We hire out camera aircraft with crews, and film units now ask us to fly full cinema cameras. We need a heavy-lift camera multirotor drone with a three-axis stabilised camera head.

1. Volume is 25 a year. It is a premium product, though price still matters.
2. The camera head is rated for 6.8 kg. The first camera weighs 4.0 kg complete: a body of 125 x 154 x 140 mm with 1/4-20 threads above and below, a PL prime with a 95 mm front, and two lens drives. The drives clamp on 15 mm rods, 60 mm apart and 85 mm below the lens axis.
3. Take-off mass stays under 25 kg, the limit of our permit.
4. The flight supply is 44.4 V, from our stock packs: 22.2 V, 10 Ah, 200 x 72 x 38 mm, 1.3 kg each. It must hover for eight minutes and land with a fifth of the charge left.
5. Full thrust is at least 1.7 times the weight. One failed motor must not bring it down.
6. It measures at most 2.0 m across the turning blades. Arms come off for transport with one small hand tool, and none is longer than 650 mm. A refitted arm must never drive the wrong way.
7. The head pans endlessly, rolls 40 degrees each way, and tilts from 40 degrees up to straight down. It comes off without tools.
8. The 21 mm lens sees 23 degrees above level. No landing gear may show in its level picture, all round.
9. It survives a 2.5 g landing. Standing, the camera rig clears the ground by 40 mm.
10. It flies in dry weather only, 0 to 35 °C.
11. We have a general machine shop with sheet cutting, printing and assembly, and suppliers for casting, moulding, forming, electronics and finishing. Nobody here works carbon fibre.

---

**1. What the limits mean in newtons**

At 25 kg the aircraft weighs 245 N. A 2.5 g landing puts 25 x 9.81 x 2.5 / 2 = 307 N on each side. The mass budget is 21.7 kg. Without carbon fibre I expect to overrun it, so I check strength at 25 kg.

**2. Eight rotors on four arms**

Four single rotors can't lose a motor. Eight separate arms with 546 mm propellers and 20 mm between tips need a motor circle of 566 / (2 sin 22.5°) x 2 = 1,479 mm. That is 2,025 mm over the tips, too wide. I stack the rotors in pairs on four arms with a 1,200 mm motor diagonal: 1,746 mm over the tips, and 7 mm more at the lower rotors, which lean out 3 degrees.

Each pair gives 120 N at full power, so the thrust ratio is 480 / 245 = 1.96. Hover takes 61 N a corner. One surviving rotor should give about 80 N, an estimate to be tested.

**3. Motors that take thrust either way up**

Torque follows thrust: 2.5 x 61 / 120 = 1.3 N m in the hover, against 1.6 N m rated and 2.5 N m peak. The motors are direct-drive, with bought stators and magnet rings on turned parts. The lower motors hang upside down, so thrust reverses on the bearings. Two disc springs preload each pair of 688 bearings with an estimated 131 N, more than one rotor's thrust.

**4. Blades that fold and can be made in hundreds**

We need 200 blades of each hand a year, all twisted. Milling each one costs too much time, so they are moulded in glass-filled PA6. At 5,800 rpm a 29 g blade centred 115 mm out pulls 0.029 x 0.115 x 607² = 1.2 kN. Its 6 mm pivot is held at both ends, in the hub and in a cap that ties the two pivots together. Bending and fatigue of the blade's root still have to be worked out.

**5. Arms that plug in**

A folding hinge would put a worn joint in the main bending path and flex six phase leads. Instead each arm slides into a root block, and its phase leads mate as it goes home. A lock screw enters sleeve and tube, and a second screw takes up play. One 3 mm key fits both. The plugs have two codings, so an arm enters only roots of its own hand.

The tube is 25 x 1 mm 6061-T6. Where it leaves the sleeve it sees 120 N x 414 mm = 50 N m over 435 mm³, or 114 MPa, under half of yield.

**6. A hub that stays wired when opened**

Two 3 mm phenolic laminate plates, 36 mm apart, hold the root blocks. Laminate is half as dense as aluminium and insulates beside heavy leads. Speed controllers, power boards and pack sockets all stand on the lower plate. The upper plate lifts off over the sockets once the small plugs in the drum are pulled.

**7. Legs that leave the picture and lock without the servo**

Fixed legs would cross the picture. A servo straight on the leg fails: landing puts 307 N x 256 mm = 79 N m on the pivot, and the servo peaks at 3.2 N m. So a 13 mm crank drives a 24 mm lever through a link. With the legs down the crank stands 6 degrees past dead centre against a pin, and landing presses it on the stop.

Lifting takes little. A level leg's weight gives about 1.4 N m, so the servo sees 1.4 x 13 / 24 = 0.76 N m against 1.1 N m rated.

If one leg tube takes a whole side's load, it sees 70 N m over 357 mm³, or 196 MPa. The 12 mm hexagon cross shaft sees 79,000 / 326 = 242 MPa in shear, against about 290 MPa at yield.

**8. A head that holds still**

Gears would bring backlash into the picture, so pan, roll and tilt use one direct-drive unit with 0.8 N m rated and 2.3 N m peak. A 6.8 kg camera 10 mm out of balance needs 0.67 N m. The camera slides in its mounts to balance.

Roll is the hard case: about 9.5 kg hangs 250 mm in front of it. At 2.5 g that is 233 N x 0.25 m = 58 N m. The bearings stand 33 mm apart, so the front one sees 233 x 267 / 33 = 1.9 kN, within its static rating of about 2.6 kN. Two 3 mm plates, 32 mm apart, carry the moment into the tube clamps. The 25 x 1 mm post sees 133 MPa.

Eight rubber mounts, good for 50 N each, carry the head. About 12 kg at 2.5 g is 294 N against 400 N. If the rubber tears, the floating plate stays trapped between two rings.

**9. Taking the head off by hand**

A round plug enters a socket at any angle, and a sprung catch drops into its ring groove. A lever then draws a slit band round the plug to remove play. Open the lever, pull the knob, and the head comes off.

**10. Power and leads**

Two packs in series on each side give 44.4 V and 20 Ah in all, with a 125 A fuse on each side. I plan 75 A in the hover at 21.7 kg; scaled by mass to the power 1.5, that is 92 A at 24.9 kg. Eighty per cent of 20 Ah then lasts 10 minutes.

The head has its own pack. Only commands cross the release contacts and the pan slip ring, whose ways carry 2 A each. Leads cross roll and tilt in slack loops.

**11. How each family is made at 25 a year**

- Laminate plates, trays, rings and deck: routed, flat, with rounded inside corners.
- Aluminium motor and gimbal plates: routed from 3 mm sheet.
- Blocks, clamps, levers and hubs: milled from bar, in 7075-T6 for the legs' cranks, links and levers and for the propeller hubs.
- Motor and gimbal bodies: turned, with as many mating seats as possible in one chucking.
- Arms, legs, skids and rods: sawn 6061-T6 tube, drilled where bolts or pins enter.
- Skid tees, covers, carriers and the drum wall: printed in PA12, no tooling.
- Bought: motor cores, bearings, servos, electronics, levers, catch, mounts, plugs and screws.

**12. Order of assembly**

1. Fit root blocks, boards, controllers, socket carriers and the arming socket to the lower plate, and wire them.
2. Fit the leg drives, then the legs.
3. Close the hub with the upper plate and its avionics; add the lid.
4. Hang the isolator.
5. Plug in and lock the arms with their motors.
6. Balance the head, push it home and screw in the catch.
7. Fit trays and packs, check the motors' directions, then pull the arming plug and the pack plugs.
8. Screw on the balanced propellers, with the packs unplugged.
9. For flight, put in the pack plugs first and the arming plug last.

**13. Check against the brief**

- Volume and price: no process needs more than 25 a year except the blade moulds; not costed, which must be done before release.
- Head rated 6.8 kg: met on torque, if balanced within 10 mm, and on bearing load. Flying 6.8 kg under the permit: missed, as the aircraft would weigh 27.7 kg. I see no cheap way to shed over 2.7 kg, so I ask the buyer: keep to cameras of about 4.0 kg, or seek a heavier permit, accept a shorter hover and wait until thrust and landing, worked out at 25 kg, are tested at 27.7 kg?
- Camera, rods and packs: met, with a body of 125 x 154 x 140 mm, rods 60 mm apart and 85 mm below the lens axis, and packs of 200 x 72 x 38 mm.
- Under 25 kg: estimated at 24.9 kg with the 4.0 kg camera, but without the head's locks and about 0.03 kg for the arming plug, its socket and its lead; to be weighed with both. It is 3.2 kg over my budget and leaves no room for extras.
- Eight minutes: about 10 from the planned current, but only about 8 from the motors' torque (8 x 1.27 N m x 433 rad/s at 85% efficiency is 117 A); to be tested.
- Thrust 1.96 times the weight, and flight on seven motors: to be tested. A rotor left alone needs 2.5 x 61 / 80 = 1.9 N m against 1.6 N m rated, so how long it lasts before it overheats has to be worked out.
- Width 1,753 mm, arm about 563 mm with its blades folded back, one key, coded arms: met.
- Head travel: met. Stops lie at 48 degrees of roll, 56 up and 101 down; pan is endless.
- Head off without tools: met. Its plug has to drop 36 mm, and about 48 mm are free below.
- Clear picture: met only while the aircraft is level. At the worst pan angle the ends of the raised skids still lie about 25 degrees above the lens axis, even seen from the back of the lens, which sees 23. A lean of over 2 degrees toward a skid can bring it in, so the legs must fold higher, with a new crank and lever.
- 2.5 g landing: to be tested. Tube and shaft pass, but the link pushes with 4.1 kN, 15 mm outside the bushes of crank and lever, which must be checked for it. Its 6 mm pins see 4,100 x 3 / 21 = 586 MPa in bending, too much for soft 420 steel, so they must be hardened; the model doesn't call for that yet.
- Ground clearance: met with the camera level, about 48 mm under the lens drives' leads; missed with it tilted 30 degrees down, at about 19 mm, so it must stand level. Tilt and roll therefore need hand-set locks, worked only with the arming plug out and put on before the head is switched off. Places for these and for a pan lock, within a hand's reach and clear of the stops and the swinging cage, have to be worked out, as has their weight: the arming plug leaves about 0.07 kg under the permit.
- Dry weather: met, but nothing is sealed against rain. Heat at 35 °C, and hover time at 0 °C, where packs give less: to be tested.

I accept two trade-offs. Pan stays parked while the legs are down. The range finder serves only take-off and landing, because the head crosses its beam. The rest stays open. The head has no brakes and hangs loose unpowered until tilt and roll are locked; pan stays loose even then and can swing into the lowered legs, so it needs a lock too. The pack plugs are the only hard disconnect, and a hand must pass between the rotors to reach them. So an arming plug hangs under the lower plate, behind the range finder, and breaks the signals to all eight speed controllers. A hand reaches it from the side, below the lower blades, which sweep down to about 520 mm above the ground; the plug itself lies 150 mm outside their circles. A screw ring holds it, but that it can't shake loose in flight has to be tested.

The model below still lacks the head's locks, legs that fold higher and hardened link pins. I won't release it until they are in; the buyer's answer on heavier cameras can come later, as long as none of them flies.

design.py (build123d, millimetres) builds the pieces and their assembly, and ends with product, the parts list, where each made piece names the folder of its shop programs. Its other words: bodies: what moves as one, the first standing still; joins: how the copies of a body hold; joints: a tree, each at 0 in the pose drawn; stops: copies that meet at the end of a range; loops: pins that close a linkage; couples: gears, screws, belts and cables; cables: drawn only; order: each copy with the way it comes from, and how far; show: about six seconds of the product at work; yearly: how many are made in a year; spec: the ratings, loads, sizes and flows of such a product; drives: what moves each axis; tools: tool points with their payload; balances: it walks, flies, swims or balances. Part 1 of 4:

FILE: design.py
"""Heavy-lift coaxial camera octocopter with retracting legs and a three-axis gimbal. The nose points to -y."""

import math
from collections import defaultdict
from functools import cache

from build123d import *


# ---- Materials
LAMINATE = "phenolic laminate"
TUBE_STOCK = "aluminium 6061-T6"
BLADE_STOCK = "PA6-GF30"
ALLOY, STRONG_ALLOY, NYLON = "aluminium 6061-T6", "aluminium 7075-T6", "PA12"

# ---- Screws: each one that has no lock nut or wave washer is set with thread lock, and so are the preload nuts
PITCH = {2: 0.4, 2.5: 0.45, 3: 0.5, 4: 0.7, 5: 0.8}
CLEAR = {2: 2.4, 3: 3.4, 4: 4.5, 5: 5.5}
CAP_HEAD = {2: (3.8, 2, 1.5), 3: (5.5, 3, 2.5), 4: (7, 4, 3)}  # ISO 4762: diameter, height, key
BUTTON_HEAD = {3: (5.7, 1.65, 2), 5: (9.5, 2.75, 3)}  # ISO 7380
SUNK_HEAD = (6.72, 1.86, 2)  # ISO 10642, M3
PILOT = 2.3  # for a 2.9 self-tapping screw in nylon
EDGE = 0.4  # lead-in chamfer
BOND = 0.1  # play of a bonded tube in its socket
CLAMP_PLAY = 0.07  # play of a tube in its open clamp
DOWEL_TIGHT = 0.02  # interference of a dowel
KEY_SOCKET = (3, 3.5)  # across flats, depth
TIGHT = {688: 0.015, 6804: 0.02, 6805: 0.02}  # interference of each bearing in its seat, which lasts to 95 C in a flight motor; bearings have C3 clearance

# ---- Hub
PLATE = 3
LOWER_Z, HUB_GAP = 555, 36
FLOOR_Z = LOWER_Z + PLATE
UPPER_Z = FLOOR_Z + HUB_GAP
ROOF_Z = UPPER_Z + PLATE
HUB_CORNERS = [(145, 88), (132, 99), (99, 132), (48, 150)]  # one quarter of the outline
NOSE_W, NOSE_Y = 44, -188
AIR_HOLE = 36
WING = [(194, 106), (150, 106)]  # corners of the leg hanger's seat
WING_TIP = (264, 63)
TRAY_X, TRAY_HALF = (147, 232), 102
TRAY_POSTS = [(x, side * y) for x, y in ((184, 62), (252, 55)) for side in (-1, 1)]
POST_D = 6
DRUM_D, DRUM_WALL, DRUM_H, LID_D, LID_T, DRUM_POST_R = 187.6, 1.5, 36, 205, 2, 97
LID_Z = ROOF_Z + DRUM_H
DECK, DECK_T, DECK_PADS, DECK_PAD = 124, 2, 84, (16, 6)
MAST_AT, MAST_D, MAST_L, MAST_FOOT, MAST_BOLTS = (-46, 35), 5, 87, (28, 18, 4), 21  # foot: diameter, height, floor of its socket
AERIAL_AT = (0, -76)
RANGER_AT, WHISKER_AT, WHISKERS = (-224, -44), (240, -38), [(-8, 8, 24), (10, -28, 32)]  # whisker: place, lean, length of its tube
LAMP_LEAD, GIMBAL_LEAD, LOOM_SLOT = (140, -36), (0, 62), (32, 46, 12)  # where leads pass the plates
ARMING_AT, ARMING_D, ARMING_BACK = (-240, 38), 16, 14  # arming socket, under the wing behind the range finder: place, diameter, height of its back
PILOT_CAM, PILOT_CAM_DEEP, PILOT_CAM_HOLES, PILOT_CAM_EARS, PILOT_CAM_TAIL = 42, 24, 30, 28, 35
PILOT_CAM_Y = NOSE_Y + 2
PILOT_SENDER, PILOT_SENDER_Y, MODEM, MODEM_AT = (36, 16, 10), 140, (26, 20, 8), (43, -47)

# ---- Power
PACK = (72, 200, 38)
PACK_X, GRIP_T = TRAY_X[0] + PACK[0] / 2, 2
PACK_Z, PACK_PITCH, GRIP, GRIP_Y = ROOF_Z + GRIP_T, PACK[2] + GRIP_T, 60, 48  # each pack lies on two grip pads
STACK_H = PACK_PITCH + PACK[2]
STRAP_W, STRAP_T, STRAP_YS = 25, 1.2, (-40, 40)  # these go round the tray; the middle one only binds the packs, clear of the retract below
SOCKET, SOCKET_X, SOCKET_POLES, TERMINAL_Z = (12, 25), 119, 12, UPPER_Z - 13
FUSE, FUSE_HOLES, TAB_T, LUG_L = (12, 16, 7), 30, 1, 22  # MIDI fuse, bolted across the inner poles of two sockets
SOCKET_YS = (-(FUSE_HOLES + SOCKET_POLES) / 2, (FUSE_HOLES + SOCKET_POLES) / 2)
CARRIER, CARRIER_H, CARRIER_LEGS = (22, 90, 5), HUB_GAP - 4, (-40, 40)
BOARD_T = 1.6
POWER_BOARD, POWER_BOARD_CORNER, POWER_BOARD_HOLES, BOARD_SPACERS = 96, 16, 60, (5, 14)
POWER_BOARD_Z = (FLOOR_Z + BOARD_SPACERS[0], FLOOR_Z + sum(BOARD_SPACERS) + BOARD_T)
OUTLET_PADS, INLET_PADS, AUX_PLUGS = (40, 6), (14, 18), (17, 31)
ESC, ESC_R, ESC_SIDE = (52, 30, 13), 104, 17
DECK_Z, CONTROLLER, RECEIVER, RECEIVER_X = ROOF_Z + DECK_PAD[1] + DECK_T, (50, 44, 17), (20, 44, 12), 49

# ---- Arms
DIAGONAL, DIHEDRAL, ARM_AZIMUTHS = 1200, 3, (-135, -45, 45, 135)
ROOT_R, ROOT_L, ROOT_W, ROOT_HOLES = 135, 52, 44, (38, 34)
ROOT_POCKET, ROOT_POCKET_DEPTH = (32, 39), 12  # in each face that a hub plate covers
ROOT_Z = FLOOR_Z + HUB_GAP / 2
TUBE_D, TUBE_WALL = 25, 1
SLEEVE_D, SLEEVE_L, SLEEVE_COLLAR = 28, 78, (31, 3)
LOCK_X, KNOB_X, LOCK_TIP, WAVE = 11, -9, 4, 0.5
SLEEVE_SCREW = ROOT_L + 13
ARM_PLUG_L, ARM_SOCKET_L, ARM_NOSE, ARM_SOCKET_BOLTS = 10, 11, (20, 8), 35  # an arm's phase leads mate as it slides home
ARM_CODE, ARM_CODE_ANGLE = (3, 1.3), 45  # rib on the plug: width, height; it leans to one side for each hand of arm
MOTOR_X = round((DIAGONAL / 2 - ROOT_R) / math.cos(math.radians(DIHEDRAL)))
CLAMP_T, CLAMP_W, CLAMP_H, CLAMP_BOLTS, CLAMP_SLIT = 8, 40, 32, 32, 0.8
MOUNT_D, MOUNT_CLAMPS, CLAMP_PIN = 80, 74, (3, 6)
CLAMP_XS = (MOTOR_X - MOUNT_CLAMPS / 2, MOTOR_X + MOUNT_CLAMPS / 2)
ARM_L = ROOT_L / 2 + MOTOR_X + MOUNT_CLAMPS / 2 + 6
MOUNT_NOSE = (44, 19)
MOTOR_SOCKET, MOTOR_SOCKET_Y, MOTOR_POLES, MOTOR_PLUG_Z = (22, 8), -27, 6.5, -18  # the winding ends on a socket in the plate, inside the bell's rim

# ---- Flight motors, measured from the face of their plate
BASE_D, BASE_H, BASE_PILOT, BASE_BOLTS = 42, 5, 21, 32
STATOR_D, STATOR_BORE, STATOR_Z, STATOR_H, STATOR_SLOTS, WINDING = 62, 22, 8.5, 15, 24, 2.5
RING_D, RING_BORE, RING_POLES = 69, 62.8, 28
BEARINGS = {688: (8, 16, 5, 10.6), 6804: (20, 32, 7, 23.8), 6805: (25, 37, 7, 28.8)}  # bore, outside, width, inner ring
MOTOR_BEARING_Z = (0, 19)
BELL_D, BELL_Z, BELL_ROOF, BELL_BOSS = 72, (5, 30), 3, (26, 31)
BELL_VENTS, BELL_VENT_R, BELL_VENT_W = 6, 23.5, 12
SHAFT_D, SHAFT_HEAD = 8, (11, 2.5)
PRELOAD_GAP, SHAFT_SLIP = 1.3, 0.01  # two disc springs, rim to rim, press the lower inner ring, which slides on the shaft
PRELOAD_DISC = (16, 8.2, 0.4, 0.9)  # DIN 2093 C: outside, bore, thickness, free height
PROP_BOLTS = 19
BELL_SPACER = BELL_Z[1] - BELL_ROOF - MOTOR_BEARING_Z[1] - BEARINGS[688][2]

# ---- Propellers
PROP_D, HINGE_R = 546, 22
HINGE_D, HINGE_L, HINGE_THREAD, HINGE_SEAT, HINGE_HOLE = 6, 12, (5, 9.5), 1.9, 6.03  # ISO 7379; its shoulder is sunk into the hub
PROP_HUB_T, PROP_HUB_D, PROP_CAP_T, PROP_END_R, PROP_SCREW_SEAT = 11.5, 28, 3, 8, 6
SHIM, DISC_SPRING = 0.5, (12.5, 6.2, 0.35, 0.8)  # on each side of a blade; DIN 2093 C: outside, bore, thickness, free height
ROOT_T, EYE_R, SHANK_L, TRAILING_EDGE = 5, 10.5, 16, 0.8
BLADE_L = PROP_D / 2 - HINGE_R
BLADE_ROWS = [  # from the hinge: leading edge, trailing edge, thickness, pitch angle, camber
    (SHANK_L, 9.5, -9.5, 4.8, 0, 0), (27, 12, -14.5, 4.7, 10, 0.3), (39, 14.5, -27, 4.4, 18, 1), (52, 16, -35, 4.1, 19, 1.7), (68, 16, -32, 3.8, 17.5, 1.9),
    (90, 15, -27, 3.6, 15, 1.9), (118, 14, -23, 3.3, 12, 1.7), (148, 12.5, -19.5, 2.9, 10, 1.4), (178, 11, -17, 2.5, 8.5, 1.2),
    (208, 9.5, -14.5, 2.1, 7.5, 0.9), (235, 8, -12.5, 1.7, 6.6, 0.7), (BLADE_L, 4, -11, 1.3, 6, 0.3)]
BLADE_FOLD = [(-128, 142), (-136, 127)]  # of upper and lower blades, toward the trailing and the leading edge
PROP_AZIMUTHS = {-135: (107, 109), -45: (85, 90), 45: (114, 125), 135: (57, 60)}

# ---- Legs, measured from the pivot
PIVOT_X, PIVOT_Z, SPLAY, LEG_Y = 176, 540, 26, 80
LEG_D, SKID_D, SKID_L, SKID_CAP = 25, 20, 500, (29, 34, 8)  # cap: diameter, length, end
LEG_WALL = 0.8  # of leg tubes and skids
LEG_REACH = (PIVOT_Z - SKID_CAP[0] / 2) / math.cos(math.radians(SPLAY))
EYE_W, LEG_EYE_R, SOCKET_D, SOCKET_NECK = 16, 11, 30, 28
SOCKET_SHOULDER, SOCKET_FLOOR, SOCKET_BOLT, SOCKET_END = 18.5, 28, 52, 64
TEE_FLOOR, TEE_TOP, TEE_SLEEVE, TEE_PINCH = 26, 58, (26, 60), (19, 52)
LEG_L = LEG_REACH - SOCKET_FLOOR - TEE_FLOOR
CROSS_AF, HEX_PLAY, JOURNAL_D, JOURNAL_L = 12, 0.15, 6, 9
HANGER_T, HANGER_W, HANGER_BOLTS = 8, 34, 24
HANGER_Y = LEG_Y + EYE_W / 2 + 2.2
WING_UNDER = LOWER_Z - PIVOT_Z
CRANK_AT, CRANK_R, CRANK_W, CRANK_JOURNAL, CRANK_HUB_R, CRANK_TIP_R, PAST_CENTRE = (26, 34), 13, 12, 16, 10, 5.5, 6
LEVER_R, LEVER_ANGLE, LINK_T, LINK_PIN_D, CLIP_GROOVE, STOP_PIN = 24, -45, 5.8, 6, (5, 0.75), (5, 24)
LINK_PIN_TIGHT, LINK_PIN_PLAY, STOP_HOLE, GROOVE_Z = 0.03, 0.05, STOP_PIN[0] - 0.03, CRANK_W + LINK_T + 0.2
RETRACT_T, RETRACT_X, RETRACT_TOP, RETRACT_WALL, RETRACT_BOLTS = 21, (-43, 53), 50, 16.5, (-37, 48)
RETRACT_EYE_R, LEVER_TIP_R, SERVO_SPACER, CRANK_SCREW_SEAT = 14, 7.5, 5, CRANK_W + RETRACT_WALL - 10.4
TOWER_W, TOWER_GAP, TOWER_BOLTS = 12, 17, (RETRACT_T / 2 - 5, RETRACT_T / 2 + 5)
SERVO_CASE, SERVO_AXIS, SERVO_EARS, SERVO_HOLES, SERVO_SPLINE = (40.4, 20), 10.1, (54.5, 2.5), (49.5, 10), 5.9  # standard servo
SPLINE_TEETH, SPLINE_ROOT, SPLINE_L, SPLINE_PLAY = 25, 5.3, 3.4, 0.04
SERVO_MID = SERVO_AXIS - SERVO_CASE[0] / 2

# ---- Isolator
HANG_H, CAGE_H, RING_OUT, RING_IN, RING_POST_R = 30, 25, 130, 94, 124
UPPER_RING_Z = LOWER_Z - HANG_H - PLATE
LOWER_RING_Z = UPPER_RING_Z - CAGE_H - PLATE
HANG_POSTS = [(i * x, j * y) for x, y in ((51, 104), (108, 42)) for i in (-1, 1) for j in (-1, 1)]
DAMPER_D, DAMPER_H, DAMPER_THREAD = 22, 14, 5
DAMPERS = [(i * x, j * y) for x, y in ((52, 94), (98, 43)) for i in (-1, 1) for j in (-1, 1)]
FLOAT_Z = LOWER_RING_Z + PLATE + DAMPER_H
LAMP_AT, LAMP_D, LAMP_L, LAMP_HOLDER_Y, LAMP_BOLTS = (150, -112, 515), 24, 62, -60, (99, 109)

# ---- Gimbal motor units, measured from their middle toward the output
UNIT_D, UNIT_H, UNIT_BOSS, UNIT_EAR_R, UNIT_EAR, UNIT_EAR_T, UNIT_END = 64, CLAMP_H, 42, 34.5, 3.5, 5, 12
FIN_W, FIN_PITCH, FIN_DEPTH, FINS = 1.3, 2.8, 0.8, 8
COIL_D, COIL_H, COIL_BORE, COIL_END, MAGNET_BORE, AIR_GAP = 60, 16, 43, 3.5, 24, 0.6  # frameless motor
SHIELD_D, UNIT_BEARING_Z, UNIT_LEAD_R = 61, 13, 25.5
UNIT_FACE = UNIT_BEARING_Z + BEARINGS[6805][2]
FLANGE_D, FLANGE_T, FLANGE_BOLTS, SHAFT_BORE = 50, 8, 34, 12.5
SHAFT_HOLLOW = (18, 35)  # from the flange to the slip ring's seat: diameter, depth
FLANGE_Z = UNIT_FACE + 1 + FLANGE_T
NUT_D, NUT_H, NUT_THREAD, NUT_PINS = 23.5, 6, 18, 20.8  # M18 x 1
ENCODER_D, ENCODER_BORE, ENCODER_BOLTS, ENCODER_RING, ENCODER_PLUG = 54, 29, 37, (27.5, 3), (16.5, 13)
UNIT_CLAMPS, UNIT_TUBE_X = (50, 98), 42
COVER_D, COVER_H, COVER_WALL, COVER_TAIL = 59, 10, 1.6, (86, 26, 40)  # tail: length, width at its end and at its root
COVER_SCREWS, COVER_PANEL = [(x, s * y) for x, y in ((37, 22), (74, 18)) for s in (-1, 1)], 0.8
FINGER, FINGER_Z, FINGER_R = (4, 20), UNIT_FACE + 4.5, 17  # radial dowels in the flange meet two bumpers on the plate
FINGERS, BUMPER, BUMPER_EARS = {"roll": (-30, 30), "tilt": (157.5,)}, (10, 7, 4), (45, 225)  # bumper: diameter, height, its steel bush
FINGER_SWING = 90 - math.degrees(math.asin((FINGER[0] + BUMPER[0]) / 2 / UNIT_EAR_R))  # from the middle to either bumper

# ---- Gimbal: x across the camera, y backward
PAN, ROLL = -44, -4
PAN_Z, ROLL_Z, ROLL_Y, TILT_Y = 420, 204, 211, -60
GIMBAL_TUBE_L = 235
ELBOW_D, ELBOW_DROP, ELBOW_FLOOR, ELBOW_PINCH, ELBOW_BOLT = 33, 42, 16, 22, 30
POST_BOLT = UNIT_CLAMPS[1] - 9.5  # a cross bolt in the post, on which the upper clamp would come down
POST_L = PAN_Z - ELBOW_FLOOR - ROLL_Z - UNIT_TUBE_X
PLUG_D, PLUG_H, PLUG_BASE, PLUG_DRUM, PLUG_SKIRT, PLUG_CONE = 26, 54, 5, (58, 18), 4, (3.5, 6)  # cone: depth and length of the lead-in
RECEIVER_HUB, RECEIVER_LUG, BAND_H, BAND_GAP, LATCH_Y = 42, (20, 32), 14, 4, 26.5  # the band that the lever draws shut
LATCH_Z = PLUG_DRUM[1] + BAND_H / 2
CATCH_Z, CATCH_GROOVE = 43, (5.4, 3.2)  # the sprung catch clicks into a ring groove at any angle of the plug: width, depth
CATCH_D, CATCH_PIN, CATCH_TRAVEL, CATCH_THREAD, CATCH_HEX, CATCH_KNOB = 10, 5, 5, 17, (13, 6), (21, 20)  # index plunger M10 x 1
STOP_BORE, CONTACTS_L = 20, 8
RECEIVER_H = FLOAT_Z - PAN_Z - FLANGE_Z
ROD_D, ROD_WALL, ROD_PITCH = 15, 1, 26
CAGE_X, CAGE_BARS = 120, (-106, 120)
TEE_H, TEE_D, TEE_REACH, TEE_SEAT, TEE_LUG = 20, 21, 26, 10, 12
UPRIGHT_L, BAR_L = CAGE_BARS[1] - CAGE_BARS[0] + TEE_H + 4, 2 * (CAGE_X - TEE_SEAT)
JAW_T, JAW_L, JAW_W, JAW_SPINE = 9.5, 22, 46, (44, 10)
SADDLE_SCREWS, SADDLE_SEAT = [(-7, 0), (7, 0)], 3.5
YOKE_X = CAGE_X + JAW_T + FLANGE_Z
BEAM_T, BEAM_HIGH, BEAM_CHORD, BEAM_RING, BEAM_RING_T, BEAM_RECESS, BEAM_PINCH = 16, 34, 5.5, 35, 22, 2, 22
SLIT, TIE_Y = 1.2, 110
POWER_BOX, POWER_BOX_Y, SHELF_SCREWS = (70, 60, 26), ROLL_Y - FLANGE_Z - 29, (-22, 22)
POWER_BOX_SCREWS = [(s * 28, y) for s in (-1, 1) for y in (-22, 6)]
CASE, CASE_Z, CASE_BOLTS, CASE_BOARD = (54, 66, 62), 346, (38, 48), (40, 36)  # controller case on the post
GIMBAL_PACK, GIMBAL_PACK_Y, GIMBAL_PACK_X = (132, 36, 30), 132, 8
GIMBAL_SOCKETS = [Pos(58, GIMBAL_PACK[1] / 2, 12) * Rot(-90, 0, 0), Pos(22, 7, 0) * Rot(180, 0, 0)]  # for the controller and for the camera
CRADLE_DROP, FUSED_PLUG_L = 20, 14
SENDER, SENDER_Z = (70, 22, 97), 292

# ---- Camera, measured from the tilt axis
CAMERA, LENS_Z = (125, 154, 140), 6
CAMERA_X, CAMERA_Y = -10, -8  # slid on its bars and in its slots to balance roll and tilt
CAMERA_SLIDE = (-8, 28)  # forward and back from there; for the last 10 the yoke is slid forward in the beam
CAMERA_TOP, CAMERA_BOTTOM = LENS_Z + CAMERA[2] / 2, LENS_Z - CAMERA[2] / 2
CAMERA_SCREWS, CAMERA_THREAD, FOOT = (CAMERA_Y + 35, CAMERA_Y + 65), (6.35, 1.27), (40, 100, 6)  # 1/4-20 UNC
MOUNT_L, PL_BORE = 31, 54  # PL lens mount
LENS_D, LENS_L, LENS_CORE = 95, 106, 88
LENS_ROD_X, LENS_ROD_DROP, LENS_ROD_L = 30, 85, 125  # 15 mm lightweight rod standard
MODULE, RING_TEETH, DRIVE_TEETH, GEAR_W = 0.8, 126, 40, 6
DRIVE_ANGLE = 8 * 360 / RING_TEETH  # eight teeth below the level
FOCUS_Y, IRIS_Y = CAMERA_Y - 96, CAMERA_Y - 68
GEAR_CENTRES = MODULE * (RING_TEETH + DRIVE_TEETH) / 2
FOCUS_TURN, IRIS_TURN = 300, 90
SENSOR_AT = (42, CAMERA_Y + 44)  # the gimbal's inertial sensor, under the camera

BELOW, ABOVE = (Align.CENTER, Align.CENTER, Align.MAX), (Align.CENTER, Align.CENTER, Align.MIN)


def polar(radius, angle, about=(0, 0)):
    return about[0] + radius * math.cos(math.radians(angle)), about[1] + radius * math.sin(math.radians(angle))


def ring_of(radius, count, start=0):
    return [polar(radius, start + k * 360 / count) for k in range(count)]


def corners(x, y):
    return [(i * x / 2, j * y / 2) for i in (-1, 1) for j in (-1, 1)]


def bearing_to(a, b):
    return math.degrees(math.atan2(b[1] - a[1], b[0] - a[0]))


# ---- Worked out from the sizes above
ROOT_SCREWS = [polar(math.hypot(ROOT_R + x, y), a + bearing_to((0, 0), (ROOT_R + x, y))) for a in ARM_AZIMUTHS for x, y in corners(*ROOT_HOLES)]
MAST_SCREWS = [polar(MAST_BOLTS / 2, 30 + 120 * k, MAST_AT) for k in range(3)]
DRUM_POSTS, RING_POSTS = ring_of(DRUM_POST_R, 8), ring_of(RING_POST_R, 8)
LEVER_PIN = polar(LEVER_R, LEVER_ANGLE)
CRANK_ANGLE = bearing_to(CRANK_AT, LEVER_PIN) - PAST_CENTRE  # legs down: just past dead centre, against the stop
CRANK_PIN = polar(CRANK_R, CRANK_ANGLE, CRANK_AT)
LINK_L = math.dist(CRANK_PIN, LEVER_PIN)
STOP_AT = polar(CRANK_TIP_R + STOP_PIN[0] / 2, CRANK_ANGLE - 90, polar(CRANK_R - 0.5, CRANK_ANGLE, CRANK_AT))
CRANK_TURN = 180 + PAST_CENTRE  # lifts the leg by 65 degrees
TOWER_SCREWS = [(side * (PIVOT_X + RETRACT_BOLTS[0]), side * y) for side in (-1, 1) for y in TOWER_BOLTS]
CARRIER_SCREWS = [(side * SOCKET_X, y) for side in (-1, 1) for y in CARRIER_LEGS]
DRIVE_AT = polar(GEAR_CENTRES, -DRIVE_ANGLE, (0, LENS_Z))


# ---------------------------------------------------------------- sketches that several pieces use

def half_section(points):
    """Radius and height of a turned piece."""
    with BuildSketch(Plane.XZ) as section:
        Polygon(*points, align=None)
    return section.sketch


def outline(points, radius=0, plane=Plane.XY):
    """A polygon with rounded corners."""
    area = sum(a[0] * b[1] - a[1] * b[0] for a, b in zip(points, [*points[1:], points[0]]))
    with BuildSketch(plane) as shape:
        Polygon(*(points if area > 0 else points[::-1]), align=None)
        if radius:
            fillet(shape.vertices(), radius)
    return shape.sketch


def lobe(a, ra, b, rb):
    """Two circles and the band that lies round them."""
    way, lean = bearing_to(a, b), math.degrees(math.acos((ra - rb) / math.dist(a, b)))
    with BuildSketch() as shape:
        with BuildLine():
            ThreePointArc(polar(ra, way + lean, a), polar(ra, way + 180, a), polar(ra, way - lean, a))
            Line(polar(ra, way - lean, a), polar(rb, way - lean, b))
            ThreePointArc(polar(rb, way - lean, b), polar(rb, way, b), polar(rb, way + lean, b))
            Line(polar(rb, way + lean, b), polar(ra, way + lean, a))
        make_face()
    return shape.sketch


def four_fold(quarter):
    half = [*quarter, *[(-x, y) for x, y in quarter[::-1]]]
    return [*half, *[(-x, -y) for x, y in half]]


def eared_disc(d, ear_r=UNIT_EAR):
    """The end of a gimbal motor, with four ears."""
    with BuildSketch() as shape:
        Circle(d / 2)
        for ear in ring_of(UNIT_EAR_R, 4, 45):
            add(lobe((0.7 * ear[0], 0.7 * ear[1]), 8.5, ear, ear_r))
        fillet([v for v in shape.vertices() if abs(math.hypot(v.X, v.Y) - d / 2) < 0.01 and abs(v.Y) > 1], 6)
    return shape.sketch


def keyhole(inset):
    """The outline of an encoder's cover, with the tail that the leads run in."""
    tail, wide, root = COVER_TAIL
    with BuildSketch() as shape:
        Circle(COVER_D / 2 - inset)
        add(lobe((0, 0), root / 2 - inset, (tail - wide / 2, 0), wide / 2 - inset))
        fillet([v for v in shape.vertices() if 0 < v.X < COVER_D / 2 - 3], 4 + inset)
    return shape.sketch


def gear_outline(teeth):
    """Spur teeth of the lens module, with backlash; one points along x."""
    r = MODULE * teeth / 2
    flank = [(r - 1.25 * MODULE, 1.1 * MODULE), (r, 0.68 * MODULE), (r + MODULE, 0.27 * MODULE)]
    tooth = [(q, -w) for q, w in flank] + flank[::-1]
    return outline([polar(q, k * 360 / teeth + math.degrees(w / q)) for k in range(teeth) for q, w in tooth])


def spline_corners(play=0):
    """The teeth of the servo's output."""
    return [polar(((SPLINE_ROOT if k in (2, 3) else SERVO_SPLINE) + play) / 2, (tooth + share) * 360 / SPLINE_TEETH) for tooth in range(SPLINE_TEETH) for k, share in enumerate((-0.1, 0.1, 0.4, 0.6))]


@cache
def tapped(d, depth):
    """A blind tapped hole along -z, drilled three pitches deeper than its thread."""
    core, floor = (d - PITCH[d]) / 2, -depth - 3 * PITCH[d]
    with BuildPart() as hole:
        revolve(half_section([(0, 0), (0, floor - 0.36 * core), (core, floor), (core, -depth), (d / 2, -depth), (d / 2, 0)]), Axis.Z)
    return hole.part


def hex_bore():
    """For the cross shaft; two flats face along x."""
    with BuildSketch() as shape:
        RegularPolygon((CROSS_AF + HEX_PLAY) / 2, 6, major_radius=False, rotation=30)
    return shape.sketch


@cache
def key_socket():
    """A broached hexagon along -z, with room for the chips under it."""
    flats, depth = KEY_SOCKET
    with BuildPart() as socket:
        with BuildSketch():
            RegularPolygon(flats / 2, 6, major_radius=False, rotation=30)
        extrude(amount=-depth)
        Cylinder(flats / 2 + 0.05, depth + 1, align=BELOW)
    return socket.part


@cache
def clamp_bore(d, length):
    """A tube's bore about z = 0, with a lead-in at each end."""
    r, half = (d + CLAMP_PLAY) / 2, length / 2
    with BuildPart() as bore:
        revolve(half_section([(0, -half), (r + EDGE, -half), (r, EDGE - half), (r, half - EDGE), (r + EDGE, half), (0, half)]), Axis.Z)
    return bore.part


def make_tube(d, wall, length):
    with BuildPart() as tube:
        Cylinder(d / 2, length, align=ABOVE)
        Hole(d / 2 - wall)
    return tube.part


# ---------------------------------------------------------------- hub

def make_lower_plate():
    eye = RETRACT_EYE_R + 1
    with BuildPart() as plate:
        with BuildSketch():
            add(outline(four_fold([WING_TIP, (WING[0][0], WING_TIP[1]), *WING, (135, 96), *HUB_CORNERS[2:]]), 5))
            Circle(AIR_HOLE / 2, mode=Mode.SUBTRACT)
        extrude(amount=PLATE)
        for turn in (0, 180):  # the retract's base and link pass here
            extrude(Rot(0, 0, turn) * Pos(PIVOT_X, 0) * outline([(-eye, RETRACT_T + 4), (-eye, -30), (46, -30), (46, -0.5), (eye, -0.5), (eye, RETRACT_T + 4)], 2), PLATE, mode=Mode.SUBTRACT)
        hangers = [(PIVOT_X + x, y) for x, y in corners(HANGER_BOLTS, 2 * HANGER_Y + HANGER_T)]
        with Locations(*ROOT_SCREWS, *HANG_POSTS, *corners(POWER_BOARD_HOLES, POWER_BOARD_HOLES), *CARRIER_SCREWS, RANGER_AT, WHISKER_AT, *[(s * x, y) for s in (-1, 1) for x, y in TRAY_POSTS + hangers]):
            Hole(CLEAR[3] / 2)
        with Locations(*[(s * (PIVOT_X + x), s * RETRACT_T / 2) for s in (-1, 1) for x in RETRACT_BOLTS]):
            Hole(CLEAR[4] / 2)
        with Locations(GIMBAL_LEAD, *[(s * LAMP_LEAD[0], LAMP_LEAD[1]) for s in (-1, 1)]):
            Hole(3)
        with Locations(*[(WHISKER_AT[0] + x + PLATE / 2 * math.tan(math.radians(lean)), WHISKER_AT[1]) for x, lean, _ in WHISKERS]):
            Hole(2.25)
        with Locations(ARMING_AT):
            Hole((ARMING_D + BOND) / 2)
    return plate.part


def make_upper_plate():
    edge = four_fold(HUB_CORNERS)
    front = edge.index((HUB_CORNERS[-1][0], -HUB_CORNERS[-1][1]))
    nose = [(-NOSE_W / 2, -HUB_CORNERS[-1][1]), (-NOSE_W / 2, NOSE_Y), (NOSE_W / 2, NOSE_Y), (NOSE_W / 2, -HUB_CORNERS[-1][1])]
    with BuildPart() as plate:
        with BuildSketch():
            add(outline(edge[:front] + nose + edge[front:], 5))
            with Locations(*[(s * SOCKET_X, y) for s in (-1, 1) for y in SOCKET_YS]):
                RectangleRounded(SOCKET[0] + 1, SOCKET[1] + 1, 2.5, mode=Mode.SUBTRACT)  # the plate lifts off over the sockets
            with Locations(*ring_of(LOOM_SLOT[0], 2, 90)):
                SlotOverall(*LOOM_SLOT[1:], mode=Mode.SUBTRACT)
        extrude(amount=PLATE)
        with Locations(*ROOT_SCREWS, *DRUM_POSTS, *[(s * PILOT_CAM_EARS / 2, PILOT_CAM_Y + PILOT_CAM_TAIL) for s in (-1, 1)]):
            Hole(CLEAR[3] / 2)
        with Locations(*TOWER_SCREWS):
            Hole(CLEAR[4] / 2)
    return plate.part


def make_battery_tray():
    edge = [(TRAY_X[0], TRAY_HALF), (TRAY_X[1], TRAY_HALF), (WING_TIP[0], WING_TIP[1])]
    with BuildPart() as tray:
        with BuildSketch():
            add(outline(edge + [(x, -y) for x, y in edge[::-1]], 6))
            with Locations(*[(TRAY_X[0] + PACK[0] + 2, y) for y in STRAP_YS]):
                SlotOverall(STRAP_W + 5, 4, rotation=90, mode=Mode.SUBTRACT)
            with Locations(*[(PACK_X, y) for y in (-84, 0, *STRAP_YS, 84)]):
                SlotOverall(44, 16, mode=Mode.SUBTRACT)
        extrude(amount=PLATE)
        with Locations(*[(x, y, PLATE) for x, y in TRAY_POSTS]):
            CounterSinkHole(CLEAR[3] / 2, SUNK_HEAD[0] / 2, counter_sink_angle=90)
    return tray.part


def make_grip_pad():
    with BuildPart() as pad:
        with BuildSketch():
            RectangleRounded(GRIP, GRIP, 5)
        extrude(amount=GRIP_T)
    return pad.part


def make_drum_wall():
    return make_tube(DRUM_D, DRUM_WALL, DRUM_H)


def make_drum_lid():
    with BuildPart() as lid:
        Cylinder(LID_D / 2, LID_T, align=ABOVE)
        with Locations(*DRUM_POSTS, *MAST_SCREWS, AERIAL_AT):
            Hole(CLEAR[3] / 2)
        with Locations((MAST_AT[0], MAST_AT[1] + 18), (AERIAL_AT[0] + 12, AERIAL_AT[1])):
            Hole(2)  # leads of the puck and the aerial
    return lid.part


def make_avionics_deck():
    with BuildPart() as deck:
        with BuildSketch():
            RectangleRounded(DECK, DECK, 14)
            with Locations(*ring_of(LOOM_SLOT[0], 2, 90)):
                SlotOverall(*LOOM_SLOT[1:], mode=Mode.SUBTRACT)
        extrude(amount=DECK_T)
    return deck.part


def make_deck_pad():
    with BuildPart() as pad:
        Cylinder(DECK_PAD[0] / 2, DECK_PAD[1], align=ABOVE)
    return pad.part


def make_mast_foot():
    d, high, floor = MAST_FOOT
    with BuildPart() as foot:
        revolve(half_section([(0, 0), (d / 2, 0), (d / 2, floor), (7, floor), (5, floor + 2), (5, high - EDGE), (5 - EDGE, high), (0, high)]), Axis.Z)
        with Locations((0, 0, high)):
            Hole((MAST_D + BOND) / 2, high - floor)
        with Locations(*ring_of(MAST_BOLTS / 2, 3, 30)):
            Hole(1.5)
    return foot.part


def make_mast():
    with BuildPart() as mast:
        Cylinder(MAST_D / 2, MAST_L, align=ABOVE)
    return mast.part


def make_pilot_camera_mount():
    """A shell, open at the back and below, that hangs by its tail under the nose; its face lies at y = 0."""
    half, tail = PILOT_CAM / 2, PILOT_CAM_TAIL
    with BuildPart() as mount:
        with BuildSketch(Plane.XZ):
            RectangleRounded(PILOT_CAM, PILOT_CAM, 3)
        extrude(amount=-PILOT_CAM_DEEP)
        with Locations((0, (tail + 5) / 2, half)):
            Box(PILOT_CAM - 6, tail + 5, 2, align=BELOW)
        with Locations((0, tail - 4, half)):
            Box(PILOT_CAM, 18, 9, align=BELOW)
        with Locations((0, tail, half - 2)):
            Box(PILOT_CAM_EARS - 8, 10, 7, align=BELOW, mode=Mode.SUBTRACT)
        with BuildSketch(Plane.XZ.offset(-2.5)):
            with Locations((0, -5)):
                RectangleRounded(PILOT_CAM - 4, PILOT_CAM + 6, 1.5)
        extrude(amount=7.5 - tail, mode=Mode.SUBTRACT)
        with Locations(*[(s * PILOT_CAM_EARS / 2, tail, half) for s in (-1, 1)]):
            Hole(PILOT / 2, 10)
        with BuildSketch(Plane.XZ):
            Circle(12)
        extrude(amount=1.5)
        with BuildSketch(Plane.XZ.offset(2)):
            Circle(7.4)
            with Locations(*corners(PILOT_CAM_HOLES, PILOT_CAM_HOLES)):
                Circle(CLEAR[2] / 2)
        extrude(amount=-6, mode=Mode.SUBTRACT)
    return mount.part


def make_whisker_holder():
    """Holds two aerial wires in a V under the right wing."""
    with BuildPart() as holder:
        with BuildSketch():
            with Locations((1.5, 0)):
                SlotOverall(29, 10)
        extrude(amount=-10)
        for x, lean, length in WHISKERS:
            with Locations(Pos(x, 0, 0) * Rot(0, lean, 0) * Pos(0, 0, -3)):
                Cylinder(3.5, length, align=BELOW)
                Cylinder(1, 2 * length + 2, mode=Mode.SUBTRACT)
        Hole(PILOT / 2)
    return holder.part


def make_socket_carrier():
    """Stands on the lower plate, astride two speed controllers, so that no heavy lead is fast to the upper plate.."""
    wide, long, thick = CARRIER
    with BuildPart() as carrier:
        with BuildSketch(Plane.XY.offset(CARRIER_H)):
            RectangleRounded(wide, long, 5)
            with Locations(*[(0, y) for y in SOCKET_YS]):
                RectangleRounded(SOCKET[0] + 2 * BOND, SOCKET[1] + 2 * BOND, 2, mode=Mode.SUBTRACT)
        extrude(amount=-thick)
        with BuildSketch():
            with Locations(*[(0, y) for y in CARRIER_LEGS]):
                SlotOverall(wide - 8, 8)
        extrude(amount=CARRIER_H - thick)
        with Locations(*[(0, y, 0) for y in CARRIER_LEGS]):
            Hole(PILOT / 2, 9)
    return carrier.part


def make_power_board():
    a, b = POWER_BOARD / 2, POWER_BOARD / 2 - POWER_BOARD_CORNER
    with BuildPart() as board:
        extrude(outline(four_fold([(a, b), (b, a)])), BOARD_T)
        with Locations(*corners(POWER_BOARD_HOLES, POWER_BOARD_HOLES)):
            Hole(1.6)
    return board.part


# ---------------------------------------------------------------- arms

def make_root_block():
    outer, inner = (Plane(Rot(0, -DIHEDRAL, 0) * Pos(s * ROOT_L / 2, 0, 0) * Rot(0, s * 90, 0)) for s in (1, -1))
    with BuildPart() as block:
        with BuildSketch():
            RectangleRounded(ROOT_L + 3, ROOT_W, 4)
        extrude(amount=HUB_GAP / 2, both=True)
        with BuildSketch(*[Plane(Rot(turn, 0, 0)).offset(HUB_GAP / 2) for turn in (0, 180)]):
            RectangleRounded(*ROOT_POCKET, 7)
        extrude(amount=-ROOT_POCKET_DEPTH, mode=Mode.SUBTRACT)
        for end in (outer, inner):
            split(bisect_by=end, keep=Keep.BOTTOM)
        with Locations(outer.location):
            Hole(SLEEVE_D / 2)
        with Locations(*[inner.location * Pos(0, s * ARM_SOCKET_BOLTS / 2, 0) for s in (-1, 1)]):
            add(tapped(3, 6), mode=Mode.SUBTRACT)
        for turn in (0, 180):
            with Locations(*[Rot(turn, 0, 0) * Pos(x, y, HUB_GAP / 2) for x, y in corners(*ROOT_HOLES)]):
                add(tapped(3, 6), mode=Mode.SUBTRACT)
        for x, d in ((LOCK_X, 5), (KNOB_X, 4)):
            with Locations(Rot(0, -DIHEDRAL, 0) * Pos(x, 0, 0) * Rot(90, 0, 0)):
                Hole(d / 2)
    return block.part


def make_arm_sleeve():
    r, bore, (collar, wide) = SLEEVE_D / 2 - 0.025, (TUBE_D + BOND) / 2, SLEEVE_COLLAR
    with BuildPart() as sleeve:
        revolve(half_section([(bore, 0), (r - EDGE, 0), (r, EDGE), (r, ROOT_L), (collar / 2, ROOT_L), (collar / 2, ROOT_L + wide), (r, ROOT_L + wide + 1),
                              (r, SLEEVE_L - EDGE), (r - EDGE, SLEEVE_L), (bore + EDGE, SLEEVE_L), (bore, SLEEVE_L - EDGE)]), Axis.Z)
        with Locations(Pos(0, 0, ROOT_L / 2 + LOCK_X) * Rot(90, 0, 0)):
            Hole(LOCK_TIP / 2 + 0.05)
        with Locations(Pos(0, 0, SLEEVE_SCREW) * Rot(90, 0, 0)):
            Hole(1.5)  # two screws peg the bonded tube
    return sleeve.part


def make_arm_tube():
    with BuildPart() as tube:
        add(make_tube(TUBE_D, TUBE_WALL, ARM_L))
        with Locations(Pos(0, 0, ROOT_L / 2 + LOCK_X) * Rot(90, 0, 0)):
            Hole(LOCK_TIP / 2 + 0.05)
        with Locations(Pos(0, 0, SLEEVE_SCREW) * Rot(90, 0, 0)):
            Hole(1.6)
        with Locations(*[Pos(TUBE_D / 2, 0, ROOT_L / 2 + x) * Rot(0, 90, 0) for x in CLAMP_XS]):
            Hole(CLAMP_PIN[0] / 2 + 0.015, 3)
    return tube.part


def make_lock_screw():
    """Its plain tip enters sleeve and tube, and keeps the arm from twisting or pulling out. A key drives it from outside the hub."""
    tip, wall = LOCK_TIP / 2 - 0.1, ROOT_W / 2 - SLEEVE_D / 2 + WAVE
    with BuildPart() as screw:
        revolve(half_section([(0, -wall - 3.5), (tip - EDGE, -wall - 3.5), (tip, -wall - 3.5 + EDGE), (tip, 0.4 - wall), (2.5, 1 - wall), (2.5, -2), (1.9, -2), (1.9, 0),
                              (6, 0), (6, 6), (5, 7), (0, 7)]), Axis.Z)
        with Locations((0, 0, 7)):
            add(key_socket(), mode=Mode.SUBTRACT)
    return screw.part


def make_clamp_knob():
    """Its tip presses on the sleeve and takes up the play; it takes the lock screw's key."""
    with BuildPart() as knob:
        revolve(half_section([(0, 0), (1.5, 0), (2, 0.5), (2, 9), (1.5, 9), (1.5, 11), (7, 11), (7, 18), (6, 19), (0, 19)]), Axis.Z)
        with Locations((0, 0, 19)):
            add(key_socket(), mode=Mode.SUBTRACT)
    return knob.part


def make_tube_clamp():
    """One half; the tube lies along x."""
    with BuildPart() as clamp:
        with BuildSketch(Plane.YZ):
            with Locations((0, CLAMP_SLIT / 2)):
                Rectangle(CLAMP_W, (CLAMP_H - CLAMP_SLIT) / 2, align=(Align.CENTER, Align.MIN))
            Circle(TUBE_D / 2, mode=Mode.SUBTRACT)
        extrude(amount=CLAMP_T / 2, both=True)
        with Locations((0, CLAMP_BOLTS / 2), (0, -CLAMP_BOLTS / 2)):
            Hole(CLEAR[3] / 2)
    return clamp.part


def make_motor_clamp():
    """In one piece, so that it keeps the two motor plates parallel; one of their bolts crosses its slit, and a dowel clocks it to the tube."""
    with BuildPart() as clamp:
        with BuildSketch(Plane.YZ):
            RectangleRounded(CLAMP_W, CLAMP_H, 1)
            Rectangle(CLAMP_W, SLIT, align=(Align.MIN, Align.CENTER), mode=Mode.SUBTRACT)
        extrude(amount=CLAMP_T / 2, both=True)
        add(clamp_bore(TUBE_D, CLAMP_T), rotation=(0, 90, 0), mode=Mode.SUBTRACT)
        with Locations((0, CLAMP_BOLTS / 2), (0, -CLAMP_BOLTS / 2)):
            Hole(CLEAR[3] / 2)
        with Locations((0, 0, CLAMP_H / 2)):
            Hole((CLAMP_PIN[0] - DOWEL_TIGHT) / 2, CLAMP_PIN[1])
    return clamp.part


def make_motor_plate():
    with BuildPart() as plate:
        with BuildSketch() as shape:
            add(lobe((0, 0), MOUNT_D / 2, (MOUNT_NOSE[0], 0), MOUNT_NOSE[1]))
            with Locations((-MOUNT_CLAMPS / 2 + 10, 0)):
                RectangleRounded(31, CLAMP_W + 3, 5)
            fillet([v for v in shape.vertices() if abs(math.hypot(v.X, v.Y) - MOUNT_D / 2) < 0.01 and v.X < 0], 6)
            with Locations((0, 29)):
                SlotOverall(28, 11, mode=Mode.SUBTRACT)  # cooling air
            with Locations((0, MOTOR_SOCKET_Y)):
                SlotOverall(MOTOR_SOCKET[0] + BOND, MOTOR_SOCKET[1] + BOND, mode=Mode.SUBTRACT)
        extrude(amount=PLATE)
        Hole(BASE_PILOT / 2 + 0.1)
        with Locations(*ring_of(BASE_BOLTS / 2, 4, 45)):
            Hole(CLEAR[4] / 2)
        with Locations(*corners(MOUNT_CLAMPS, CLAMP_BOLTS)):
            Hole(CLEAR[3] / 2)
    return plate.part


# ---------------------------------------------------------------- flight motor and propeller

def make_motor_base():
    _, outside, width, _ = BEARINGS[688]
    seat, tube, pilot, top = (outside - TIGHT[688]) / 2, STATOR_BORE / 2 - 0.02, BASE_PILOT / 2, MOTOR_BEARING_Z[1] + width
    with BuildPart() as base:
        revolve(half_section([(seat + EDGE, -2), (pilot - EDGE, -2), (pilot, EDGE - 2), (pilot, 0), (BASE_D / 2, 0), (BASE_D / 2, BASE_H - 1), (BASE_D / 2 - 1, BASE_H),
                              (tube + 2, BASE_H), (tube + 2, STATOR_Z), (tube, STATOR_Z), (tube, top - EDGE), (tube - EDGE, top), (seat + EDGE, top), (seat, top - EDGE),
                              (seat, top - width), (seat - 1.5, top - width), (seat - 1.5, width), (seat, width), (seat, 0), (seat + EDGE, -EDGE)]), Axis.Z)
        with Locations(*ring_of(BASE_BOLTS / 2, 4, 45)):
            Hole(2)
    return base.part


def make_motor_bell():
    r, seat, (low, top), (boss, face) = BELL_D / 2, RING_D / 2 + 0.03, BELL_Z, BELL_BOSS
    ledge, roof, bore = STATOR_Z + STATOR_H, top - BELL_ROOF, SHAFT_D / 2 - 0.015
    with BuildPart() as bell:
        revolve(half_section([(seat + EDGE, low), (r, low), (r, top - 2), (r - 2, top), (boss / 2, top), (boss / 2, face), (bore, face), (bore, roof),
                              (seat - 1.5, roof), (seat - 1.5, ledge), (seat, ledge), (seat, low + EDGE)]), Axis.Z)
        with BuildSketch(Plane.XY.offset(top)):
            with PolarLocations(BELL_VENT_R, BELL_VENTS):
                SlotOverall(BELL_VENT_W + 5, BELL_VENT_W, rotation=90)
        extrude(amount=-BELL_ROOF, mode=Mode.SUBTRACT)
        with Locations(*ring_of(PROP_BOLTS / 2, 4, 45)):
            Hole(1.5)
    return bell.part


def make_bell_spacer():
    """Between the upper bearing's inner ring and the bell.."""
    with BuildPart() as spacer:
        Cylinder(5.2, BELL_SPACER, align=ABOVE)
        Hole(SHAFT_D / 2 + 0.05)
    return spacer.part


def make_motor_shaft():
    """The end screw seats on its end, so that only the disc springs load the balls.."""
    r, (head, high), face, end, step = SHAFT_D / 2, SHAFT_HEAD, BELL_BOSS[1], -PRELOAD_GAP, sum(MOTOR_BEARING_Z) / 2
    slip = r - SHAFT_SLIP / 2
    with BuildPart() as shaft:
        revolve(half_section([(0, end), (slip - EDGE, end), (slip, end + EDGE), (slip, step), (r, step), (r, face), (head / 2, face), (head / 2, face + high - EDGE),
                              (head / 2 - EDGE, face + high), (0, face + high)]), Axis.Z)
        with Locations(Pos(0, 0, end) * Rot(180, 0, 0)):
            add(tapped(5, 8), mode=Mode.SUBTRACT)
    return shaft.part


def make_propeller_hub():
    with BuildPart() as hub:
        with BuildSketch():
            for side in (-1, 1):
                add(lobe((0, 0), PROP_HUB_D / 2, (side * HINGE_R, 0), PROP_END_R))
        extrude(amount=PROP_HUB_T)
        Hole(SHAFT_HEAD[0] / 2 + 0.05)
        with Locations(*[(x, y, PROP_HUB_T) for x, y in ring_of(HINGE_R, 2)]):
            CounterBoreHole(HINGE_THREAD[0] / 2, HINGE_HOLE / 2, HINGE_SEAT)
        with Locations(*[(x, y, PROP_HUB_T) for x, y in ring_of(PROP_BOLTS / 2, 4, 45)]):
            CounterBoreHole(CLEAR[3] / 2, 3, PROP_HUB_T - PROP_SCREW_SEAT)
    return hub.part


def make_propeller_cap():
    """Ties the two pivots together, so that the blades' pull cancels in it."""
    with BuildPart() as cap:
        with BuildSketch():
            SlotCenterToCenter(2 * HINGE_R, 2 * PROP_END_R)
            with Locations(*ring_of(PROP_BOLTS / 2, 4, 45)):
                Circle(3.1, mode=Mode.SUBTRACT)  # the hub's screws and their key pass here
        extrude(amount=PROP_CAP_T)
        with Locations((HINGE_R, 0), (-HINGE_R, 0)):
            Hole(HINGE_HOLE / 2)
    return cap.part


def aerofoil(row, hand):
    """Back and face of a blade at one row, both from the leading to the trailing edge."""
    x, lead, trail, thick, pitch, camber = row
    curves = []
    for side in (1, -1):
        points = []
        for u in (0, 0.02, 0.08, 0.2, 0.35, 0.55, 0.78, 1):
            y = lead + (trail - lead) * u
            half = (thick - 0.6 * TRAILING_EDGE) * 1.3 * math.sqrt(u) * (1 - u) + TRAILING_EDGE / 2 * math.sqrt(u)
            points.append((x, hand * y, y * math.tan(math.radians(pitch)) + 4 * camber * u * (1 - u) + side * half))
        curves.append(Edge.make_spline(points, parameters=list(range(len(points)))))
    return curves


def blade_root():
    with BuildPart() as root:
        with BuildSketch():
            Circle(EYE_R)
            Rectangle(SHANK_L, 2 * EYE_R, align=(Align.MIN, Align.CENTER))
            Circle(HINGE_D / 2 + 0.1, mode=Mode.SUBTRACT)
        extrude(amount=ROOT_T / 2, both=True)
    return root.part


@cache
def make_blade(hand):
    """hand 1 turns anticlockwise seen from above; hand -1 is its mirror image."""
    with BuildPart() as blade:
        if hand < 0:
            add(mirror(make_blade(1), Plane.XZ, mode=Mode.PRIVATE))
        else:
            add(blade_root())
            sections = [aerofoil(row, hand) for row in BLADE_ROWS]
            loft([Face(Wire([back, Edge.make_line(back @ 1, face @ 1), face])) for back, face in sections])
    return blade.part


# ---------------------------------------------------------------- legs

def make_retract_base():
    """Stands on the wing and reaches through it to the leg lever's journal."""
    (left, right), low, r = RETRACT_X, WING_UNDER + PLATE, RETRACT_EYE_R
    roof, tower = low + HUB_GAP, left + TOWER_W
    with BuildPart() as base:
        with BuildSketch():
            add(outline([(left, low), (right, low), (right, RETRACT_TOP - 6), (right - 6, RETRACT_TOP), (tower, RETRACT_TOP), (tower, roof), (left, roof)]))
            with Locations((tower, low + 14)):
                RectangleRounded(TOWER_GAP, HUB_GAP, 6, align=(Align.MIN, Align.MIN), mode=Mode.SUBTRACT)
            Circle(r)
            Rectangle(2 * r, low, align=(Align.CENTER, Align.MIN))
            with Locations((r + 1.4, low - 1.4), (-r - 1.4, low - 1.4)):
                Circle(2.5, mode=Mode.SUBTRACT)  # lets the wing's edge seat
        extrude(amount=-RETRACT_T)
        with BuildSketch(Plane.XY.offset(-RETRACT_WALL)):
            with Locations((CRANK_AT[0] + SERVO_MID, CRANK_AT[1])):
                RectangleRounded(SERVO_CASE[0] + 1.2, SERVO_CASE[1] + 1.2, 2.5)
        extrude(amount=-RETRACT_T, mode=Mode.SUBTRACT)
        with Locations((0, 0), CRANK_AT):
            Hole(CRANK_JOURNAL / 2 + 1)
        with Locations(STOP_AT):
            Hole(STOP_HOLE / 2)
        with Locations(*[Pos(CRANK_AT[0] + SERVO_MID + x, CRANK_AT[1] + y, -RETRACT_T) * Rot(180, 0, 0) for x, y in corners(*SERVO_HOLES)]):
            add(tapped(4, 10), mode=Mode.SUBTRACT)
        with Locations(*[Pos(x, low, -RETRACT_T / 2) * Rot(90, 0, 0) for x in RETRACT_BOLTS], *[Pos(RETRACT_BOLTS[0], roof, -z) * Rot(-90, 0, 0) for z in TOWER_BOLTS]):
            add(tapped(4, 8.5), mode=Mode.SUBTRACT)
    return base.part

def make_crank():
    with BuildPart() as crank:
        with BuildSketch() as shape:
            Circle(CRANK_HUB_R)
            with Locations((CRANK_R / 2, 0)):
                SlotCenterToCenter(CRANK_R, 2 * CRANK_TIP_R)
            fillet([v for v in shape.vertices() if 0 < v.X < CRANK_HUB_R - 0.1], 3.5)
        extrude(amount=CRANK_W)
        Cylinder(CRANK_JOURNAL / 2 - 0.03, RETRACT_WALL + 1, align=BELOW)
        with Locations((0, 0, -RETRACT_WALL - 1)):
            Hole(SPLINE_ROOT / 2, SPLINE_L + 1)  # with room for the broach's chips
        extrude(Pos(0, 0, -RETRACT_WALL - 1) * outline(spline_corners(SPLINE_PLAY)), SPLINE_L, mode=Mode.SUBTRACT)  # standard 25-tooth servo spline
        with Locations((0, 0, CRANK_W)):
            CounterBoreHole(CLEAR[3] / 2, 3, CRANK_SCREW_SEAT)
        with Locations((CRANK_R, 0)):
            Hole(LINK_PIN_D / 2)
    return crank.part


def make_link():
    with BuildPart() as link:
        with BuildSketch():
            with Locations((LINK_L / 2, 0)):
                SlotCenterToCenter(LINK_L, 2 * CRANK_TIP_R + 0.5)
        extrude(amount=LINK_T)
        with Locations((0, 0), (LINK_L, 0)):
            Hole(LINK_PIN_D / 2)
    return link.part


def make_link_pin():
    """Pressed flush into crank or lever."""
    seat, journal, (groove, wide) = (LINK_PIN_D + LINK_PIN_TIGHT) / 2, (LINK_PIN_D - LINK_PIN_PLAY) / 2, CLIP_GROOVE
    end = GROOVE_Z + 2.5
    with BuildPart() as pin:
        revolve(half_section([(0, 0), (seat - EDGE, 0), (seat, EDGE), (seat, CRANK_W), (journal, CRANK_W), (journal, GROOVE_Z), (groove / 2, GROOVE_Z), (groove / 2, GROOVE_Z + wide),
                              (journal, GROOVE_Z + wide), (journal, end - EDGE), (journal - EDGE, end), (0, end)]), Axis.Z)
    return pin.part


def make_leg_lever():
    """Its journal runs in the retract's base."""
    pin = polar(LEVER_R, LEVER_ANGLE - SPLAY)
    with BuildPart() as lever:
        extrude(lobe((0, 0), LEG_EYE_R, pin, LEVER_TIP_R), CRANK_W)
        Cylinder(CRANK_JOURNAL / 2 - 0.03, RETRACT_WALL + 1, align=BELOW)
        extrude(hex_bore(), RETRACT_T, both=True, mode=Mode.SUBTRACT)
        with Locations(pin):
            Hole(LINK_PIN_D / 2)
        with Locations(Pos(-LEG_EYE_R, 0, CRANK_W / 2) * Rot(0, -90, 0)):
            Hole(2, LEG_EYE_R - 2)
    return lever.part


def make_cross_shaft():
    """Hexagon bar with a journal at each end.."""
    r, j, half = CROSS_AF / math.sqrt(3) + 0.1, JOURNAL_D / 2 - 0.02, LEG_Y + EYE_W / 2
    end = [(r, half - 1.5), (r - 1.5, half), (j, half), (j, half + JOURNAL_L - EDGE), (j - EDGE, half + JOURNAL_L), (0, half + JOURNAL_L)]
    with BuildPart() as shaft:
        with BuildSketch():
            RegularPolygon(CROSS_AF / 2, 6, major_radius=False)
        extrude(amount=half + JOURNAL_L, both=True)
        revolve(half_section([(q, -z) for q, z in end[::-1]] + end), Axis.Z, mode=Mode.INTERSECT)
    return shaft.part


def make_leg_hanger():
    with BuildPart() as hanger:
        with BuildSketch() as shape:
            add(outline([(-HANGER_W / 2, WING_UNDER), (-HANGER_W / 2, 2), (-6, -9.5), (6, -9.5), (HANGER_W / 2, 2), (HANGER_W / 2, WING_UNDER)]))
            fillet([v for v in shape.vertices() if v.Y < WING_UNDER - 1], 6)
        extrude(amount=HANGER_T)
        Hole(JOURNAL_D / 2 + 2)
        with Locations(*[Pos(s * HANGER_BOLTS / 2, WING_UNDER, HANGER_T / 2) * Rot(-90, 0, 0) for s in (-1, 1)]):
            add(tapped(3, 6), mode=Mode.SUBTRACT)
    return hanger.part


def make_leg_socket():
    r, neck, bore, flat = SOCKET_D / 2, SOCKET_NECK / 2, (LEG_D + BOND) / 2, SOCKET_SHOULDER
    with BuildPart() as socket:
        revolve(half_section([(0, -SOCKET_FLOOR), (bore, -SOCKET_FLOOR), (bore, EDGE - SOCKET_END), (bore + EDGE, -SOCKET_END), (r - EDGE, -SOCKET_END), (r, EDGE - SOCKET_END),
                              (r, -flat - 2), (neck, -flat), (0, -flat)]), Axis.Z)
        with BuildSketch(Plane.XZ):
            Circle(LEG_EYE_R)
            Rectangle(2 * LEG_EYE_R, flat, align=(Align.CENTER, Align.MAX))
            add(hex_bore(), mode=Mode.SUBTRACT)
        extrude(amount=EYE_W / 2, both=True)
        with Locations(Pos(-LEG_EYE_R, 0, 0) * Rot(0, -90, 0)):
            Hole(2, LEG_EYE_R - 2)  # for a set screw
        with Locations(Pos(0, 0, -SOCKET_BOLT) * Rot(90, 0, 0)):
            Hole(1.6)
    return socket.part


def make_leg_tube():
    with BuildPart() as tube:
        add(make_tube(LEG_D, LEG_WALL, LEG_L))
        with Locations(Pos(0, 0, LEG_L + SOCKET_FLOOR - SOCKET_BOLT) * Rot(90, 0, 0)):
            Hole(1.6)
    return tube.part


def make_skid_tee():
    r, bore, (pinch, level) = LEG_D / 2 + 2.5, LEG_D / 2 + 0.05, TEE_PINCH
    with BuildPart() as tee:
        revolve(half_section([(0, 0), (11, 0), (r, TEE_FLOOR), (r, level - 6), (r + 1.5, level - 5), (r + 1.5, TEE_TOP), (bore + 0.6, TEE_TOP), (bore, TEE_TOP - 0.6), (bore, TEE_FLOOR), (0, TEE_FLOOR)]), Axis.Z)
        Cylinder(TEE_SLEEVE[0] / 2, TEE_SLEEVE[1], rotation=(90, 0, 0))
        with BuildSketch(Plane.YZ):
            with Locations((1 - pinch + 0.5, level)):
                RectangleRounded(11, 10, 3)
        extrude(amount=7, both=True)
        with Locations((0, 0, TEE_FLOOR + 1)):
            Cylinder(bore, TEE_TOP, align=ABOVE, mode=Mode.SUBTRACT)
        with Locations((0, -pinch, TEE_FLOOR + 4)):
            Box(1.5, 20, TEE_TOP, align=ABOVE, mode=Mode.SUBTRACT)
        with Locations(Pos(0, -pinch, level) * Rot(0, 90, 0)):
            Hole(CLEAR[3] / 2)
        with Locations(Rot(90, 0, 0)):
            Hole(SKID_D / 2 + 0.15)
    return tee.part


# ---------------------------------------------------------------- isolator

def make_isolator_ring(upper):
    with BuildPart() as ring:
        Cylinder(RING_OUT, PLATE, align=ABOVE)
        Hole(RING_IN)
        with Locations(*RING_POSTS, *(HANG_POSTS + [(s * x, LAMP_HOLDER_Y) for s in (-1, 1) for x in LAMP_BOLTS] if upper else [])):
            Hole(CLEAR[3] / 2)
        if not upper:
            with Locations(*DAMPERS):
                Hole(CLEAR[3] / 2)
    return ring.part


def make_floating_plate():
    with BuildPart() as plate:
        with BuildSketch() as shape:
            Circle(72)
            for at in DAMPERS:
                add(lobe((0.45 * at[0], 0.45 * at[1]), 19, at, DAMPER_D / 2))
            fillet([v for v in shape.vertices() if abs(math.hypot(v.X, v.Y) - 72) < 0.01 and abs(v.Y) > 1], 4)
            Circle(PLUG_D / 2 - 3, mode=Mode.SUBTRACT)
        extrude(amount=PLATE + 1)
        with Locations(*DAMPERS):
            Hole(CLEAR[3] / 2)
        with Locations(*ring_of(FLANGE_BOLTS / 2, 4, 45)):
            Hole(CLEAR[4] / 2)
    return plate.part


def make_lamp_holder():
    """About the lamp's axis, y; its foot lies on the upper isolator ring."""
    foot, reach = UPPER_RING_Z + PLATE - LAMP_AT[2], LAMP_BOLTS[0] - LAMP_AT[0] - 5
    with BuildPart() as holder:
        with BuildSketch(Plane.XZ):
            Circle(LAMP_D / 2 + 2.5)
            add(outline([(reach, foot), (-29, foot), (-29, -7), (-10, -7), (-6, 13), (-24, foot + 8), (reach, foot + 8)]))
            Circle(LAMP_D / 2 - 1.8, mode=Mode.SUBTRACT)
        extrude(amount=6, both=True)
        with Locations(*[(x - LAMP_AT[0], 0) for x in LAMP_BOLTS]):
            Hole(PILOT / 2)
    return holder.part
